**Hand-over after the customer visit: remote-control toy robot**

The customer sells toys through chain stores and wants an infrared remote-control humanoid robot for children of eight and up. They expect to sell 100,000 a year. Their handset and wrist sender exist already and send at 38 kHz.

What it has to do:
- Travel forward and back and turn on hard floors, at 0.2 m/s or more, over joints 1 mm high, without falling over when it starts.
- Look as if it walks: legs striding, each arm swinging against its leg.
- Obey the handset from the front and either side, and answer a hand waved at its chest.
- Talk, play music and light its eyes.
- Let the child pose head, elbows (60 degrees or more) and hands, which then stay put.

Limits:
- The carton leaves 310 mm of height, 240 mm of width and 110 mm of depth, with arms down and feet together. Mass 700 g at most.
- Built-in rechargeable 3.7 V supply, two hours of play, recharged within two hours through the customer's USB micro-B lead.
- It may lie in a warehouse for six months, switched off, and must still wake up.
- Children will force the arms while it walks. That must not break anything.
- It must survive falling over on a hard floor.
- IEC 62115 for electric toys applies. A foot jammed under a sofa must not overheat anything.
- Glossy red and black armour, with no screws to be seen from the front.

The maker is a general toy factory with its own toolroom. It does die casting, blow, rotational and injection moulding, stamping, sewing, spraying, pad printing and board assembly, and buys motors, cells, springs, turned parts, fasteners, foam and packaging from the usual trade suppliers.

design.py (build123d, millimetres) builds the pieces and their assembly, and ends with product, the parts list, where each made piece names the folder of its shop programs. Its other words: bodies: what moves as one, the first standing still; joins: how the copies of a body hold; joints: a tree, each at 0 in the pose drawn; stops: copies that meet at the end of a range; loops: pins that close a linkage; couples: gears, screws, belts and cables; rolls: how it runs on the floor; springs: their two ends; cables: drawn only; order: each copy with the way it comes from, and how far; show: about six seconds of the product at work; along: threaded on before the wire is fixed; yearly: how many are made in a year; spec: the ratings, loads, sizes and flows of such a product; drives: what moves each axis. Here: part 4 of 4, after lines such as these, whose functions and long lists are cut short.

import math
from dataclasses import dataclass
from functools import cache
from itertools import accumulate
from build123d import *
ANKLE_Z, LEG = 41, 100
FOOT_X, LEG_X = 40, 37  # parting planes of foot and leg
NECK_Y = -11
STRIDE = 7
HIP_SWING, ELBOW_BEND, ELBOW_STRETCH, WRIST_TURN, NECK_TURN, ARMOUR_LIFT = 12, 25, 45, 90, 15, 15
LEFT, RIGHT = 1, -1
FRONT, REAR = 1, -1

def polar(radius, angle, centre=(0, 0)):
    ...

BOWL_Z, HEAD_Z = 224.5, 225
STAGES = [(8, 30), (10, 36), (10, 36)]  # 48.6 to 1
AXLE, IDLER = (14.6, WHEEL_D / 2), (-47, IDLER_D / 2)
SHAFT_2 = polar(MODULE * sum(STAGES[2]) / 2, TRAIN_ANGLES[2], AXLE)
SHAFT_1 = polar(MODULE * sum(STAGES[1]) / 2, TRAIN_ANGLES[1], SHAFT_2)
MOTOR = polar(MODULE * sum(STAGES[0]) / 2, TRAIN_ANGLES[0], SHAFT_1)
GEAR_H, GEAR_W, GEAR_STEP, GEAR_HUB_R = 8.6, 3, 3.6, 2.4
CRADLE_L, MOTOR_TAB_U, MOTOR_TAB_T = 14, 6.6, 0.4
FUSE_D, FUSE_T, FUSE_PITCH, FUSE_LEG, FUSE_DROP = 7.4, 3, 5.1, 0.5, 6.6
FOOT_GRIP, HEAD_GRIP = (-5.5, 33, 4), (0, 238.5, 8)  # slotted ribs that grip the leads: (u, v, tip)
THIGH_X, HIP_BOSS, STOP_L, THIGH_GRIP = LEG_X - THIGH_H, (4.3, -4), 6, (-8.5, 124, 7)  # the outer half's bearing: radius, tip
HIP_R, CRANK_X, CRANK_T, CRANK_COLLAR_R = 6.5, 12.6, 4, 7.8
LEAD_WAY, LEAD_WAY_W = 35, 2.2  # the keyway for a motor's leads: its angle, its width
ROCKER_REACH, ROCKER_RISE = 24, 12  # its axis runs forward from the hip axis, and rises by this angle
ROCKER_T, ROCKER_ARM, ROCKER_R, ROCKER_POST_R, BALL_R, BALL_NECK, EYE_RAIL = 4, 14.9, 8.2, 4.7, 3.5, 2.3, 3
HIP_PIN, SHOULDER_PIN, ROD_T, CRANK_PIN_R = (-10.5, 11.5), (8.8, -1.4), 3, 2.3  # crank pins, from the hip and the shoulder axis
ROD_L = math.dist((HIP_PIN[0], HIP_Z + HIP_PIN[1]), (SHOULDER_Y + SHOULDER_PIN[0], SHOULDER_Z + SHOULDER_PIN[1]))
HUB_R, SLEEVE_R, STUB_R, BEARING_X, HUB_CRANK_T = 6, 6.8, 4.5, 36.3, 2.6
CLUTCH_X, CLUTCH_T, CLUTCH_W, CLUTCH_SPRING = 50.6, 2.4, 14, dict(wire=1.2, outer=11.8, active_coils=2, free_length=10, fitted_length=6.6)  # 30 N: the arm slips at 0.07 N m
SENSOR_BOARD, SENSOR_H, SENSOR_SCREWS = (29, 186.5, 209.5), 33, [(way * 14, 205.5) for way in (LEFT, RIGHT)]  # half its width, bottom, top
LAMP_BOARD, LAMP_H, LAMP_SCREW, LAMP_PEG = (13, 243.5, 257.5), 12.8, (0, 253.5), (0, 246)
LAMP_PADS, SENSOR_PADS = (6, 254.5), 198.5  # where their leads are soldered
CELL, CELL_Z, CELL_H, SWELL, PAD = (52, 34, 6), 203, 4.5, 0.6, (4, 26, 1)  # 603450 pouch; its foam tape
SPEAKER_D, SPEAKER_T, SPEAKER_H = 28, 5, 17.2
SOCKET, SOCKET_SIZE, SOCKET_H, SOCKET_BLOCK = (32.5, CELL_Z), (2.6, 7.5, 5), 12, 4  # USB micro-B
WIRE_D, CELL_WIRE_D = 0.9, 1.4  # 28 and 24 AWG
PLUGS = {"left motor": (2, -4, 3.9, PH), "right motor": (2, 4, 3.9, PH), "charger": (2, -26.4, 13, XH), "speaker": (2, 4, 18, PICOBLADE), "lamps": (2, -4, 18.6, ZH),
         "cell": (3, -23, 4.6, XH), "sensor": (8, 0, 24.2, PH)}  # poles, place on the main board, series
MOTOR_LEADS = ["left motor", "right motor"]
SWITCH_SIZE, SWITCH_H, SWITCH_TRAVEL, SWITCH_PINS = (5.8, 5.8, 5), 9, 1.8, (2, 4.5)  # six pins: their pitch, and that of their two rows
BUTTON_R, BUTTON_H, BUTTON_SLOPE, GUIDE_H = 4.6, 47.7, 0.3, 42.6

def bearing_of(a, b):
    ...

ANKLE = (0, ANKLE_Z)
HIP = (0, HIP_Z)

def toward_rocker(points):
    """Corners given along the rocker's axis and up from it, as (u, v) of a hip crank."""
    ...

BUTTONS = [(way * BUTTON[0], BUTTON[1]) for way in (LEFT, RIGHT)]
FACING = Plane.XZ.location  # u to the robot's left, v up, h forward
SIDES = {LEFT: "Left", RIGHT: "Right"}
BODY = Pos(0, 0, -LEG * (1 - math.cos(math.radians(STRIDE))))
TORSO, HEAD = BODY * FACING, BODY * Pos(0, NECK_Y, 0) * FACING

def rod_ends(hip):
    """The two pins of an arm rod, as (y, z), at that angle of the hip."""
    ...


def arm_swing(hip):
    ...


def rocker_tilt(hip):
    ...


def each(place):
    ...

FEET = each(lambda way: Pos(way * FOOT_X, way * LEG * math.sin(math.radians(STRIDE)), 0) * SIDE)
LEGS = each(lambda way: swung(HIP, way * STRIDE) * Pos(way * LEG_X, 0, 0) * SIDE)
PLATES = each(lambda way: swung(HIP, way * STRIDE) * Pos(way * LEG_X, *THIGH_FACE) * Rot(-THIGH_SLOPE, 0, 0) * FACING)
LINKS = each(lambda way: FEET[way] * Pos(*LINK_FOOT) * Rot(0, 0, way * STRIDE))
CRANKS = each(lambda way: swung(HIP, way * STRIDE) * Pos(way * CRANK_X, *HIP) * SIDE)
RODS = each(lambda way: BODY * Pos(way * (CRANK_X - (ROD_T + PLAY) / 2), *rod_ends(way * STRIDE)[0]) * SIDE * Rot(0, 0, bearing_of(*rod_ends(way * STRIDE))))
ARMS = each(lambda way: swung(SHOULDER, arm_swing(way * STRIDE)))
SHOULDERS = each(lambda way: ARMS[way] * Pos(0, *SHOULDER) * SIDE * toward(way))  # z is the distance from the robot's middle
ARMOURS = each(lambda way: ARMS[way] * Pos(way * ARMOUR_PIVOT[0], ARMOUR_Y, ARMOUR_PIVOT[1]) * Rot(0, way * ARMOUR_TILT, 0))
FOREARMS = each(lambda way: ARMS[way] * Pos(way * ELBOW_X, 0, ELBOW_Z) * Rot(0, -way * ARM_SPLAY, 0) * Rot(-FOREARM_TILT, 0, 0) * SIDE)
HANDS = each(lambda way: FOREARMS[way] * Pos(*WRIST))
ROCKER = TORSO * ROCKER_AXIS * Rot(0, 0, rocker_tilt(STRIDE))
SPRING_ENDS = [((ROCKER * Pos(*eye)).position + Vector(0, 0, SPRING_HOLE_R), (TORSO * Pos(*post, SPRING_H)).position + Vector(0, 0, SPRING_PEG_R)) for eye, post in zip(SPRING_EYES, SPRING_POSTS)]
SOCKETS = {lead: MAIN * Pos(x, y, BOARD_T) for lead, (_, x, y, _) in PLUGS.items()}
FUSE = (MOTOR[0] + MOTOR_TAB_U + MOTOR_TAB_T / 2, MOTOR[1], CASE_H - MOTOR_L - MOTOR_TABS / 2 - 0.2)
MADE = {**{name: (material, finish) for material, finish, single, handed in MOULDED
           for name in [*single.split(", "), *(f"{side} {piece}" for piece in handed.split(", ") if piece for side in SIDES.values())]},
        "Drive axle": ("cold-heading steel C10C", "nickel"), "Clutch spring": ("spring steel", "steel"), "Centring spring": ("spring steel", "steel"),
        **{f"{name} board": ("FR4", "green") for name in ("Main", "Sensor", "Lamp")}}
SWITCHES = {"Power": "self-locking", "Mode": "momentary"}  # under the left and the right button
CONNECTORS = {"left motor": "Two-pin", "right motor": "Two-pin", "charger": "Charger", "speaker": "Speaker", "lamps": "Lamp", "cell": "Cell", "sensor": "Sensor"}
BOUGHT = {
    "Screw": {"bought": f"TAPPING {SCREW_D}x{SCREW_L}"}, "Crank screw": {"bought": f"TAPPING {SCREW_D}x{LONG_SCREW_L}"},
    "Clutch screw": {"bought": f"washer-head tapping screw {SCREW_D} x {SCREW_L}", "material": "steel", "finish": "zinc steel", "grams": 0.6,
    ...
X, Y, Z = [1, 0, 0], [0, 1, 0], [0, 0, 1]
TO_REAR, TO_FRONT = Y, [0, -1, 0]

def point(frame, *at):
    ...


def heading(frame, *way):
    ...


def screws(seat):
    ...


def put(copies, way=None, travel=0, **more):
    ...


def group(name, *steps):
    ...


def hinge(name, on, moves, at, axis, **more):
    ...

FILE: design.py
def one_side(way):
    """Foot, leg and arm of one side."""
    name, side, number = SIDES[way], SIDES[way].lower(), 1 if way == LEFT else 2
    foot, leg, arm, forearm = FEET[way], LEGS[way], ARMS[way] * FACING, FOREARMS[way]
    own = lambda *pieces: [f"{name} {piece}-1" for piece in pieces]
    shared = lambda *pieces: [f"{piece}-{number}" for piece in pieces]
    pair = lambda piece: [f"{piece}-{2 * number - k}" for k in (1, 0)]
    held = lambda seat: screws(f"{name} {seat}")
    part = lambda body: f"{side} {body}"
    out, inward, stride, switch = [way, 0, 0], [-way, 0, 0], way * STRIDE, list(SWITCHES)[number - 1]
    drift = toward_rocker([(ROCKER_REACH * (1 / math.cos(math.radians(HIP_SWING)) - 1), 0)])[0] + (way * ROCKER_ARM * (math.cos(math.radians(rocker_tilt(HIP_SWING))) - 1),)
    geared, plain = own("foot outer", "foot inner")[::way]
    swing = lambda follows: sorted(follows(end) - follows(stride) for end in (-HIP_SWING, HIP_SWING))
    rod_low, rod_high = (point(RODS[way], along, 0, 0) for along in (0, ROD_L))
    return {
        "bodies": {part("leg"): own("shin outer", "shin inner", "thigh outer", "thigh inner", "thigh plate", "hip crank") + shared("Crank screw") + held("shin") + held("thigh"),
                   part("foot"): [geared, plain] + shared("Gearbox case", "Gearbox lid", "Motor", "Motor fuse") + pair("Gear pin") + held("foot") + held("gearbox"),
                   part("wheel"): shared("Drive axle", "Drive wheel", "Tyre", "Output gear"), part("second gear"): shared("Second gear"), part("first gear"): shared("First gear"),
                   part("rotor"): shared("Motor shaft", "Motor pinion"), part("idler"): shared("Idler wheel", "Idler pin"), part("link"): shared("Leg link"), part("rod"): shared("Arm rod"),
                   part("hub"): shared("Shoulder hub", "Clutch spring", "Clutch washer", "Clutch screw"),
                   part("upper arm"): own("upper arm front", "upper arm rear") + shared("Clutch disc") + pair("Armour pivot") + held("upper arm"),
                   part("armour"): own("shoulder armour", "armour rim"),
                   part("forearm"): own("forearm outer", "forearm inner", "forearm cover") + shared("Elbow ring") + held("forearm"),
                   part("hand"): own("hand") + shared("Wrist ring"), part("button"): shared("Button") + [f"{switch} plunger-1"]},
        # Motor shaft and drive axle are knurled; gear pins and idler pin carry no torque, and are shut in. The tyre is stretched on, and the cell's pads are adhesive tape
        "joins": [[*shared(inner, outer), "press"] for inner, outer in (("Motor shaft", "Motor pinion"), ("Drive axle", "Output gear"), ("Drive axle", "Drive wheel"), ("Drive wheel", "Tyre"), ("Idler pin", "Idler wheel"))]
        + [[pin, *shared("Gearbox case"), "press"] for pin in pair("Gear pin")] + [[f"{switch} plunger-1", *shared("Button"), "press"]]
        + [[*own(*pieces), "glue"] for pieces in (("thigh inner", "shin inner"), ("thigh plate", "thigh outer"), ("forearm cover", "forearm outer"), ("armour rim", "shoulder armour"))]
        + [[stud, half, "glue"] for stud, half in zip(pair("Armour pivot"), own("upper arm front", "upper arm rear"))]
        + [[copy, "Sensor board-1", "solder"] for copy in (f"{switch} switch-1", *shared("Infrared emitter", "Infrared receiver"))] + [[*shared("Motor fuse", "Motor"), "solder"]]
        + [[*shared("Cell pad"), other, "glue"] for other in ("Cell-1", "Back-1")],
        # The chain of joints starts at the right foot. The driven wheels move the hips, through the floor.
        "joints": [*[hinge(part("hip"), *("torso", part("leg"))[::way], point(leg, *HIP, 0), out, range=swing(lambda hip: hip), holds_by=shared("Centring spring") + ["Rocker-1"]),
                     hinge(part("ankle"), *(part("leg"), part("foot"))[::way], point(foot, *ANKLE, 0), out, range=swing(lambda hip: -hip))][::way],
                   hinge(part("link"), "torso", part("link"), point(LINKS[way], 0, LEG, 0), X, range=swing(lambda hip: hip)),
                   *(hinge(part(body), part("foot"), part(body), point(foot, *at, h), X)
                     for body, at, h in (("wheel", AXLE, GEAR_H), ("second gear", SHAFT_2, GEAR_H), ("first gear", SHAFT_1, GEAR_H), ("rotor", MOTOR, GEAR_H), ("idler", IDLER, 0))),
                   hinge(part("rod"), part("leg"), part("rod"), rod_low, X, range=swing(lambda hip: bearing_of(*rod_ends(hip)) - hip)),
                   hinge(part("shoulder"), "torso", part("hub"), point(SHOULDERS[way], 0, 0, BEARING_X), X, range=swing(arm_swing)),
                   hinge(part("arm clutch"), part("hub"), part("upper arm"), point(SHOULDERS[way], 0, 0, CLUTCH_X), X, holds_by=shared("Clutch disc", "Shoulder hub")),
                   hinge(part("armour"), part("upper arm"), part("armour"), point(ARMOURS[way], 0, 0, 0), heading(ARMOURS[way], 0, -way, 0), range=[0, ARMOUR_LIFT]),  # its weight keeps it on its stop
                   hinge(part("elbow"), part("upper arm"), part("forearm"), point(forearm, 0, 0, 0), heading(forearm, 0, 0, -1), range=[-ELBOW_STRETCH, ELBOW_BEND], holds_by=shared("Elbow ring") + own("upper arm front")),
                   hinge(part("wrist"), part("forearm"), part("hand"), point(HANDS[way], 0, 0, 0), heading(forearm, 0, 1, 0), range=[-WRIST_TURN, WRIST_TURN], holds_by=shared("Wrist ring") + own("forearm outer")),
                   {"name": part("button"), "type": "slide", "on": "torso", "moves": part("button"), "at": point(TORSO, *BUTTONS[number - 1], BUTTON_H), "axis": Y, "range": [0, SWITCH_TRAVEL]}],
        "stops": [{"joint": part("hip"), "at": end, "between": own("thigh inner") + ["Link pin-1"]} for end in swing(lambda hip: hip)]
        + [{"joint": part(joint), "at": end, "between": own(*pieces)} for joint, end, *pieces in (
            ("armour", 0, "shoulder armour", "upper arm front"), ("armour", ARMOUR_LIFT, "shoulder armour", "upper arm front"), ("elbow", -ELBOW_STRETCH, "forearm outer", "upper arm rear"),
            ("elbow", ELBOW_BEND, "forearm outer", "upper arm front"), ("wrist", -WRIST_TURN, "hand", "forearm outer"), ("wrist", WRIST_TURN, "hand", "forearm outer"))],
        "loops": [{"between": [part("link"), part("foot")], "at": point(LINKS[way], 0, 0, 0), "axis": X}, {"between": [part("rod"), part("hub")], "at": rod_high, "axis": X},
                  {"between": [part("leg"), "rocker"], "type": "slot", "at": point(ROCKER, way * ROCKER_ARM, 0, 0), "axis": X, "along": heading(CRANKS[way], *drift)}],
        "couples": [{"follows": part(follows), "drive": part(drive), "ratio": -wheel / pinion, "between": shared(*gears)} for follows, drive, (pinion, wheel), gears in (
            ("second gear", "wheel", STAGES[2], ("Second gear", "Output gear")), ("first gear", "second gear", STAGES[1], ("First gear", "Second gear")), ("rotor", "first gear", STAGES[0], ("Motor pinion", "First gear")))],
        # Rated: 0.7 N mm at the motor, 48.6 to 1 at 73%. Peak: the 1.1 A that cell, switch, bridge, fuses and leads let through a stalled motor. The tyre slips at about 0.018.
        "drives": [{"joint": part("wheel"), "by": shared("Motor", "Motor shaft"), "rated": 0.025, "peak": 0.07, "speed": 1110}],
        "order": [
            group(part("motor"), put(shared("Motor", "Motor shaft"))),
            group(part("axle"), put(shared("Drive axle")), put(shared("Output gear"), X, 10)),
            group(part("wheel"), put(shared("Drive wheel")), put(shared("Tyre"), X, 10)),
            group(part("gearbox"), put(shared("Gearbox case")), put(pair("Gear pin"), X, 14), put(f"@{side} motor", [-1, 0, 0], 25), put(shared("Motor pinion"), X, 10), put(shared("First gear"), X, 14),
                  put(f"@{side} axle", X, 24), put(shared("Second gear"), X, 14), put(shared("Gearbox lid"), X, 5), put(held("gearbox"), X, 12), put(f"@{side} wheel", [-1, 0, 0], 16), put(shared("Motor fuse"), [-1, 0, 0], 6)),
            group(part("idler"), put(shared("Idler wheel")), put(shared("Idler pin"), X, 14)),
            group(part("foot"), put(geared), put(f"@{side} gearbox", [-1, 0, 0], 30), put(f"@{side} idler", [-1, 0, 0], 12), put(shared("Leg link"), [-1, 0, 0], 10), put(plain, [-1, 0, 0], 30), put(held("foot"), inward, 36)),
            group(part("leg"), put(own("thigh inner")), put(own("shin inner"), inward, 12), put(f"@{side} foot", out, 50), put(own("thigh outer"), out, 20), put(held("thigh"), inward, 26),
                  put(own("shin outer"), out, 28), put(held("shin"), inward, 32), put(own("hip crank"), inward, 8), put(shared("Crank screw"), inward, 22)),
            group(part("hub"), put(shared("Shoulder hub")), put(shared("Clutch disc"), out, 12), put(shared("Clutch spring"), out, 10), put(shared("Clutch washer"), out, 4), put(shared("Clutch screw"), out, 10)),
            group(part("hand"), put(own("hand")), put(shared("Wrist ring"), heading(forearm, 0, 1, 0), 8)),
            group(part("forearm"), put(own("forearm outer")), put(own("forearm cover"), heading(forearm, 0, 0, way), 6), put(f"@{side} hand", heading(forearm, 0, 0, -way), 14), put(shared("Elbow ring"), heading(forearm, 0, 0, -way), 12)),
            group(part("arm"), put(own("upper arm front")), put(f"@{side} hub", heading(arm, 0, 0, REAR), 22), put(own("upper arm rear"), heading(arm, 0, 0, REAR), 14), put(held("upper arm"), heading(arm, 0, 0, REAR), 18),
                  put(f"@{side} forearm", heading(forearm, 0, 0, way), 22), put(own("forearm inner"), heading(forearm, 0, 0, -way), 10), put(held("forearm"), heading(forearm, 0, 0, -way), 20)),
            group(part("armour"), put(own("shoulder armour")), put(own("armour rim"), heading(ARMOURS[way], 0, 0, 1), 45))],
        "hung": [put(f"@{side} leg", out, 36), put(own("thigh plate"), heading(PLATES[way], 0, 0, 1), 16)],
        "laid": [put(f"@{side} arm", TO_REAR, 40), put(shared("Arm rod"), path=[[-way * (ROD_T + 0.3), 0, 0], [0, 40, 0]])],
        "last": [put(f"@{side} armour", heading(ARMOURS[way], 0, 0, 1), 50), *(put(stud, heading(arm, 0, 0, end), 12) for stud, end in zip(pair("Armour pivot"), (FRONT, REAR)))]}


def both_sides(key):
    return HALVES[LEFT][key] + HALVES[RIGHT][key]


def pole(lead, pin, above=0):
    """A point over a pole of a plug on the main board."""
    poles, _, _, series = PLUGS[lead]
    return point(SOCKETS[lead], (pin - (poles - 1) / 2) * series["pitch"], 0, series["top"] + above)


def wire(colour, lead, pin, *stops, d=WIRE_D):
    """A lead from its far end to its plug; stops are (body, point)."""
    stops = [*stops, ("torso", pole(lead, pin, 3)), ("torso", pole(lead, pin))]
    points = [Vector(at) for _, at in stops]
    ways = [((b - a).normalized() + (c - b).normalized()).normalized() for a, b, c in zip([2 * points[0] - points[1], *points], points, [*points[1:], 2 * points[-1] - points[-2]])]
    ways[-2] = ways[-1]
    return {"d": d, "finish": f"{colour} rubber", "through": [[body, at, list(way)] for (body, at), way in zip(stops, ways)]}


def on(body, frame, *points):
    return [(body, point(frame, *at)) for at in points]


def motor_wire(way, pin):
    """Over the motor, through the foot's grip, up the ankle tower and the leg, through the thigh's grip and the hip's keyway, and up behind the arm rod."""
    side, apart, tab = SIDES[way].lower(), 1 - 2 * pin, (FUSE[0] + FUSE_PITCH + FUSE_LEG / 2, MOTOR[0] - MOTOR_TAB_U)[pin]
    (u, v, tip), (thigh_u, thigh_v, thigh_tip), end = FOOT_GRIP, THIGH_GRIP, FUSE[2]
    gripped, held = -tip - 1 + apart / 2, thigh_tip + 1 + apart / 2
    keyed = lambda radius: polar(apart / 2, LEAD_WAY + 90, polar(radius, LEAD_WAY, HIP))
    tower = 6 * way + LEG_X - FOOT_X  # in the right leg they cross behind the link
    leg = [(-2 + apart / 2, 51.5, 0.8 * tower + apart), (2 + apart, 56, (tower + 4) / 2), (1 + apart, 63, 3 + apart), (-5.5, 71, 4 + apart), (-5.5, 100, 5 + apart), *((thigh_u, thigh_v + along, held) for along in (-5, -1, 1)), (-5, 131, held), (4, 136, held), (*keyed(5.6), 9 + apart / 2),
           *((*keyed(5.6), LEG_X - x) for x in (24, THIGH_X, CRANK_X + CRANK_T)), (*keyed(8.6), LEG_X - CRANK_X - 1.7)]
    return wire(("red", "black")[pin], f"{side} motor", pin,
                *on(f"{side} foot", FEET[way], (tab, MOTOR[1] + 1, end), (tab, 23.5, end + 0.3), (tab / 2 - 3, 26.5, -13), (u, v - 3.5, gripped - 0.3), (u, v - 1, gripped), (u, v + 1, gripped), (u, v + 3, gripped), (u, ANKLE_Z, -6 + apart), (-6, 47, -6 + apart)),
                *on(f"{side} leg", LEGS[way], *((a, b, -way * h) for a, b, h in leg)),
                *on("torso", BODY, (way * (14.3 + apart / 2), 7.3, 151.5), (way * (13 + apart / 2), 4, 159), (way * 6, 2, 165 - apart), (way * (2 + apart / 2), -3, 174), (way * (3 + apart / 2), -8, 184)))


def lamp_wire(pin):
    """From the lamp board through the helmet's grip, and down the neck."""
    (_, v, tip), u = HEAD_GRIP, (1 - 2 * pin) * LAMP_PADS[0]
    gripped = [(0, v + along, tip + 0.5 + pin) for along in (3, 1, -1)]
    return wire(("green", "black")[pin], "lamps", pin, *on("head", HEAD, (u, LAMP_PADS[1], LAMP_H), (u, LAMP_PADS[1] - 2, 8.5), (u / 3, v + 7, tip + pin), *gripped, (u / 8, v - 4.5, 6), (u / 5, 231, 1)),
                *on("torso", BODY, (u / 5, NECK_Y, 222), (3 + u / 6, NECK_Y + 3, 214), (4 + u / 6, NECK_Y + 2, 207)))


HALVES = each(one_side)
HEADERS = [f"{name} header-{2 if lead == MOTOR_LEADS[1] else 1}" for lead, name in CONNECTORS.items()]
PLUG_COPIES = [header.replace("header", "plug") for header in HEADERS]
FACE_TRIM = ["Visor-1", "Left cheek-1", "Right cheek-1", "Nose stud-1"]
TORSO_COPIES = [*(f"{piece}-1" for piece in ("Chest", "Back", "Abdomen front", "Abdomen rear", "Pelvis front", "Pelvis rear", "Sensor surround", "Sensor panel", "Collar", "Neck ring", "Hip block", "Hip shaft", "Link pin", "Cell bar",
                                             "Main board", "Sensor board", "Power switch", "Mode switch", "Cell", "Speaker", "Charging socket")),
                *(f"{piece}-{k}" for piece in ("Infrared emitter", "Infrared receiver", "Light guide", "Cell pad", "Centring spring") for k in (1, 2)), *HEADERS, *PLUG_COPIES,
                *(copy for seat in ("hip block", "pelvis", "abdomen", "back", "sensor board", "main board", "cell bar") for copy in screws(seat))]
STEP = 4 * LEG * math.sin(math.radians(HIP_SWING - 1))
ROCKER_RANGE = [rocker_tilt(end) - rocker_tilt(STRIDE) for end in (HIP_SWING, -HIP_SWING)]

product = {
    "name": "Remote-control toy humanoid robot",
    "yearly": 100000,
    "pieces": {**{name: {"folder": name.lower().replace(" ", "_"), "material": material, "finish": finish} for name, (material, finish) in MADE.items()}, **BOUGHT},
    "bodies": {"right foot": [], "torso": TORSO_COPIES, "rocker": ["Rocker-1"], "head": ["Helmet front-1", "Helmet rear-1", *FACE_TRIM, "Crest-1", "Lamp board-1", *screws("helmet"), *screws("lamp board")],
               **HALVES[LEFT]["bodies"], **HALVES[RIGHT]["bodies"]},
    # A plug holds in its header by its contacts and a friction lock, and is pulled off by hand
    "joins": [*both_sides("joins"), *([shaft, "Hip block-1", "press"] for shaft in ("Hip shaft-1", "Link pin-1")), *([header, "Main board-1", "solder"] for header in HEADERS), *([plug, header, "press"] for plug, header in zip(PLUG_COPIES, HEADERS)),
              *([trim, "Helmet front-1", "glue"] for trim in FACE_TRIM),
              *([f"{piece}-1", f"{base}-1", "glue"] for piece, base in (("Sensor surround", "Chest"), ("Sensor panel", "Sensor surround"), ("Speaker", "Back"), ("Charging socket", "Back")))],
    "joints": [*HALVES[RIGHT]["joints"], *HALVES[LEFT]["joints"], hinge("rocker", "torso", "rocker", point(ROCKER, 0, 0, 0), heading(ROCKER, 0, 0, 1), range=ROCKER_RANGE),
               hinge("neck", "torso", "head", point(BODY, 0, NECK_Y, HEAD_Z), Z, range=[-NECK_TURN, NECK_TURN], holds_by=["Neck ring-1", "Helmet front-1"])],
    "stops": both_sides("stops") + [{"joint": "neck", "at": way * NECK_TURN, "between": ["Collar-1", "Helmet front-1"]} for way in SIDES],
    "loops": both_sides("loops"),
    "couples": both_sides("couples"),
    "drives": both_sides("drives"),
    "rolls": {"along": TO_FRONT, "wheels": [[f"{side.lower()} {joint}", f"{piece}-{k}"] for k, side in enumerate(SIDES.values(), 1) for joint, piece in (("wheel", "Tyre"), ("idler", "Idler wheel"))]},
    "springs": [{"copy": f"Centring spring-{k}", "from": ["rocker", list(eye)], "to": ["torso", list(post)]} for k, (eye, post) in enumerate(SPRING_ENDS, 1)],
    # Rails: FUSED, 3.7 V from the protected cell through its 3 A plug and a 4 A fuse, reaches only the charger and the power transistor.
    # VBAT, behind that transistor, 0.6 A in play and 2.2 A (2.5 A from a full cell) while both motors are stalled, feeds motor bridges, amplifier, regulator and visor lamps.
    # +3V0 from the regulator, 60 mA, feeds controller and sound memory; the controller's pins feed emitters and receivers.
    # VBUS, 5 V and 0.9 A from the charging socket, feeds the charger; the controller senses it and holds the motors still.
    # Left and right motor: the two bridges of the MX1508 (1.5 A each; a stalled motor draws 1.1 A until its own fuse trips), by two leads through hip, leg and ankle. Speaker: the amplifier, two leads.
    # Visor lamps: a transistor on the main board, two leads through the neck. Emitters, receivers and both buttons: the eight-way cable.
    # The power button locks in, and holds the transistor on. Released, it cuts VBAT, and so the drives, whatever the controller does; the cell then loses under 10 uA.
    # The controller's program, which must ramp the motors over 0.2 s, is no part of this design
    "cables": [*(motor_wire(way, pin) for way in SIDES for pin in (0, 1)),
               *(lamp_wire(pin) for pin in (0, 1)),
               *(wire(colour, "speaker", pin, *on("torso", BODY, (4 * x, SPEAKER_H - 3.1, CELL_Z + 9), (2 * x, 13, 216), (x, 12, 220.3), (x, 9, 221.3), (x, 4.5, 221.3), (x, 1, 219), (x - 2, -3, 211), (2 * x - 4, -8, 205)))
                 for pin, (colour, x) in enumerate((("yellow", 0.55), ("white", -0.55)))),
               *(wire(colour, "cell", pin, *on("torso", BODY, (CELL[0] / 2 - 2, CELL_H + 1.2, 192 + 2 * pin), (CELL[0] / 2 - 2, 0, 192 + 2 * pin)), d=CELL_WIRE_D) for pin, colour in enumerate(("red", "black", "white"))),
               *(wire(colour, "charger", pin, *on("torso", BODY, (x, SOCKET_H - SOCKET_BLOCK, CELL_Z - 4.2), (x, 4, CELL_Z - 6.8), (x, -1, CELL_Z - 6.8))) for pin, (colour, x) in enumerate((("red", SOCKET[0] + 1), ("black", SOCKET[0] - 1)))),
               *(wire("grey", "sensor", pin, *on("torso", TORSO, *((pole("sensor", pin)[0], v, h) for v, h in ((SENSOR_PADS, SENSOR_H), (SENSOR_PADS + 4, 29), (212, 28), (216.5, 23), (216.5, 15)))))
                 for pin in range(PLUGS["sensor"][0]))],
    # A motor's leads come with their plug: they are laid in the open inner halves of the leg, and the plug is passed out through the crank's socket. The link's eye is seen and steered through the window that the thigh plate then covers.
    # The lamps' leads get their plug once they are through the neck; those from the back are long enough to lay it aside, and are drawn short
    "order": [*both_sides("order"),
              group("legs", put("Hip block-1"), put(["Hip shaft-1", "Link pin-1"], X, 62), put("Rocker-1", heading(ROCKER, 0, 0, 1), 10), put(["Centring spring-1", "Centring spring-2"], TO_FRONT, 10), *both_sides("hung")),
              group("face", put("Helmet front-1"), *(put(trim, TO_FRONT, 25) for trim in FACE_TRIM), put("Lamp board-1", TO_REAR, 15), put(screws("lamp board"), TO_REAR, 22)),
              group("skull", put("Helmet rear-1"), put("Crest-1", TO_FRONT, 16)),
              group("head", put("Collar-1"), put("Neck ring-1", Z, 10), put("@skull", path=[[0, 2.4, 0], [0, 0, 30]]), put("@face", TO_FRONT, 40), put(screws("helmet"), TO_REAR, 24)),
              *(group(f"{name} switch".lower(), put([f"{name} switch-1", f"{name} plunger-1"])) for name in SWITCHES),
              group("sensor board", put("Sensor board-1"), *(put(f"@{name} switch".lower(), TO_FRONT, 6) for name in SWITCHES), put(["Button-1", "Button-2"], TO_FRONT, 4),
                    put([f"Infrared {part}-{k}" for part in ("emitter", "receiver") for k in (1, 2)], TO_FRONT, 6)),
              group("main board", put("Main board-1"), put(HEADERS, TO_REAR, 6)),
              group("back", put("Back-1"), put(["Speaker-1", "Charging socket-1", "Cell pad-1", "Cell pad-2"], TO_FRONT, 20), put("Cell-1", TO_FRONT, 14), put("Cell bar-1", TO_FRONT, 14), put(screws("cell bar"), TO_FRONT, 12)),
              put("Chest-1"), put("Sensor surround-1", TO_FRONT, 18), put("Sensor panel-1", TO_FRONT, 6), put(["Light guide-1", "Light guide-2"], TO_REAR, 55), put("@head", TO_REAR, 50),
              put("@sensor board", TO_REAR, 65), put(screws("sensor board"), TO_REAR, 45), put("@main board", TO_REAR, 45), put(screws("main board"), TO_REAR, 36),
              put("Abdomen front-1", TO_REAR, 45), put("Pelvis front-1", TO_REAR, 45), put("@legs", TO_REAR, 90), put(screws("hip block"), TO_REAR, 40), *both_sides("laid"), put(PLUG_COPIES, TO_REAR, 70),
              put("Pelvis rear-1", TO_REAR, 30), put(screws("pelvis"), TO_REAR, 32), put("Abdomen rear-1", TO_REAR, 32), put(screws("abdomen"), TO_REAR, 30), put("@back", TO_REAR, 30), put(screws("back"), TO_REAR, 42),
              *both_sides("last")],
    "show": [*({"move": {"left hip": way * (HIP_SWING - 1) - STRIDE, "roll": steps * STEP}, "seconds": 0.7} for way, steps in ((-1, 0), (1, 1), (-1, 1), (1, 2))),
             {"move": {"left hip": -STRIDE, "roll": 3 * STEP}, "seconds": 0.9},
             {"move": {"neck": NECK_TURN, "left arm clutch": -60, "right arm clutch": -75, "left elbow": 20, "right elbow": -30, "left wrist": 70, "right wrist": -70}, "seconds": 1.2}, {"light": True, "seconds": 0.5},
             {"move": {"neck": 0, "left hip": 0, "left arm clutch": 0, "right arm clutch": 0, "left elbow": 0, "right elbow": 0, "left wrist": 0, "right wrist": 0}, "seconds": 1}],
    "spec": {"size": [200, None, 275], "grams": 600, "volts": 3.7, "run_hours": 2},
}
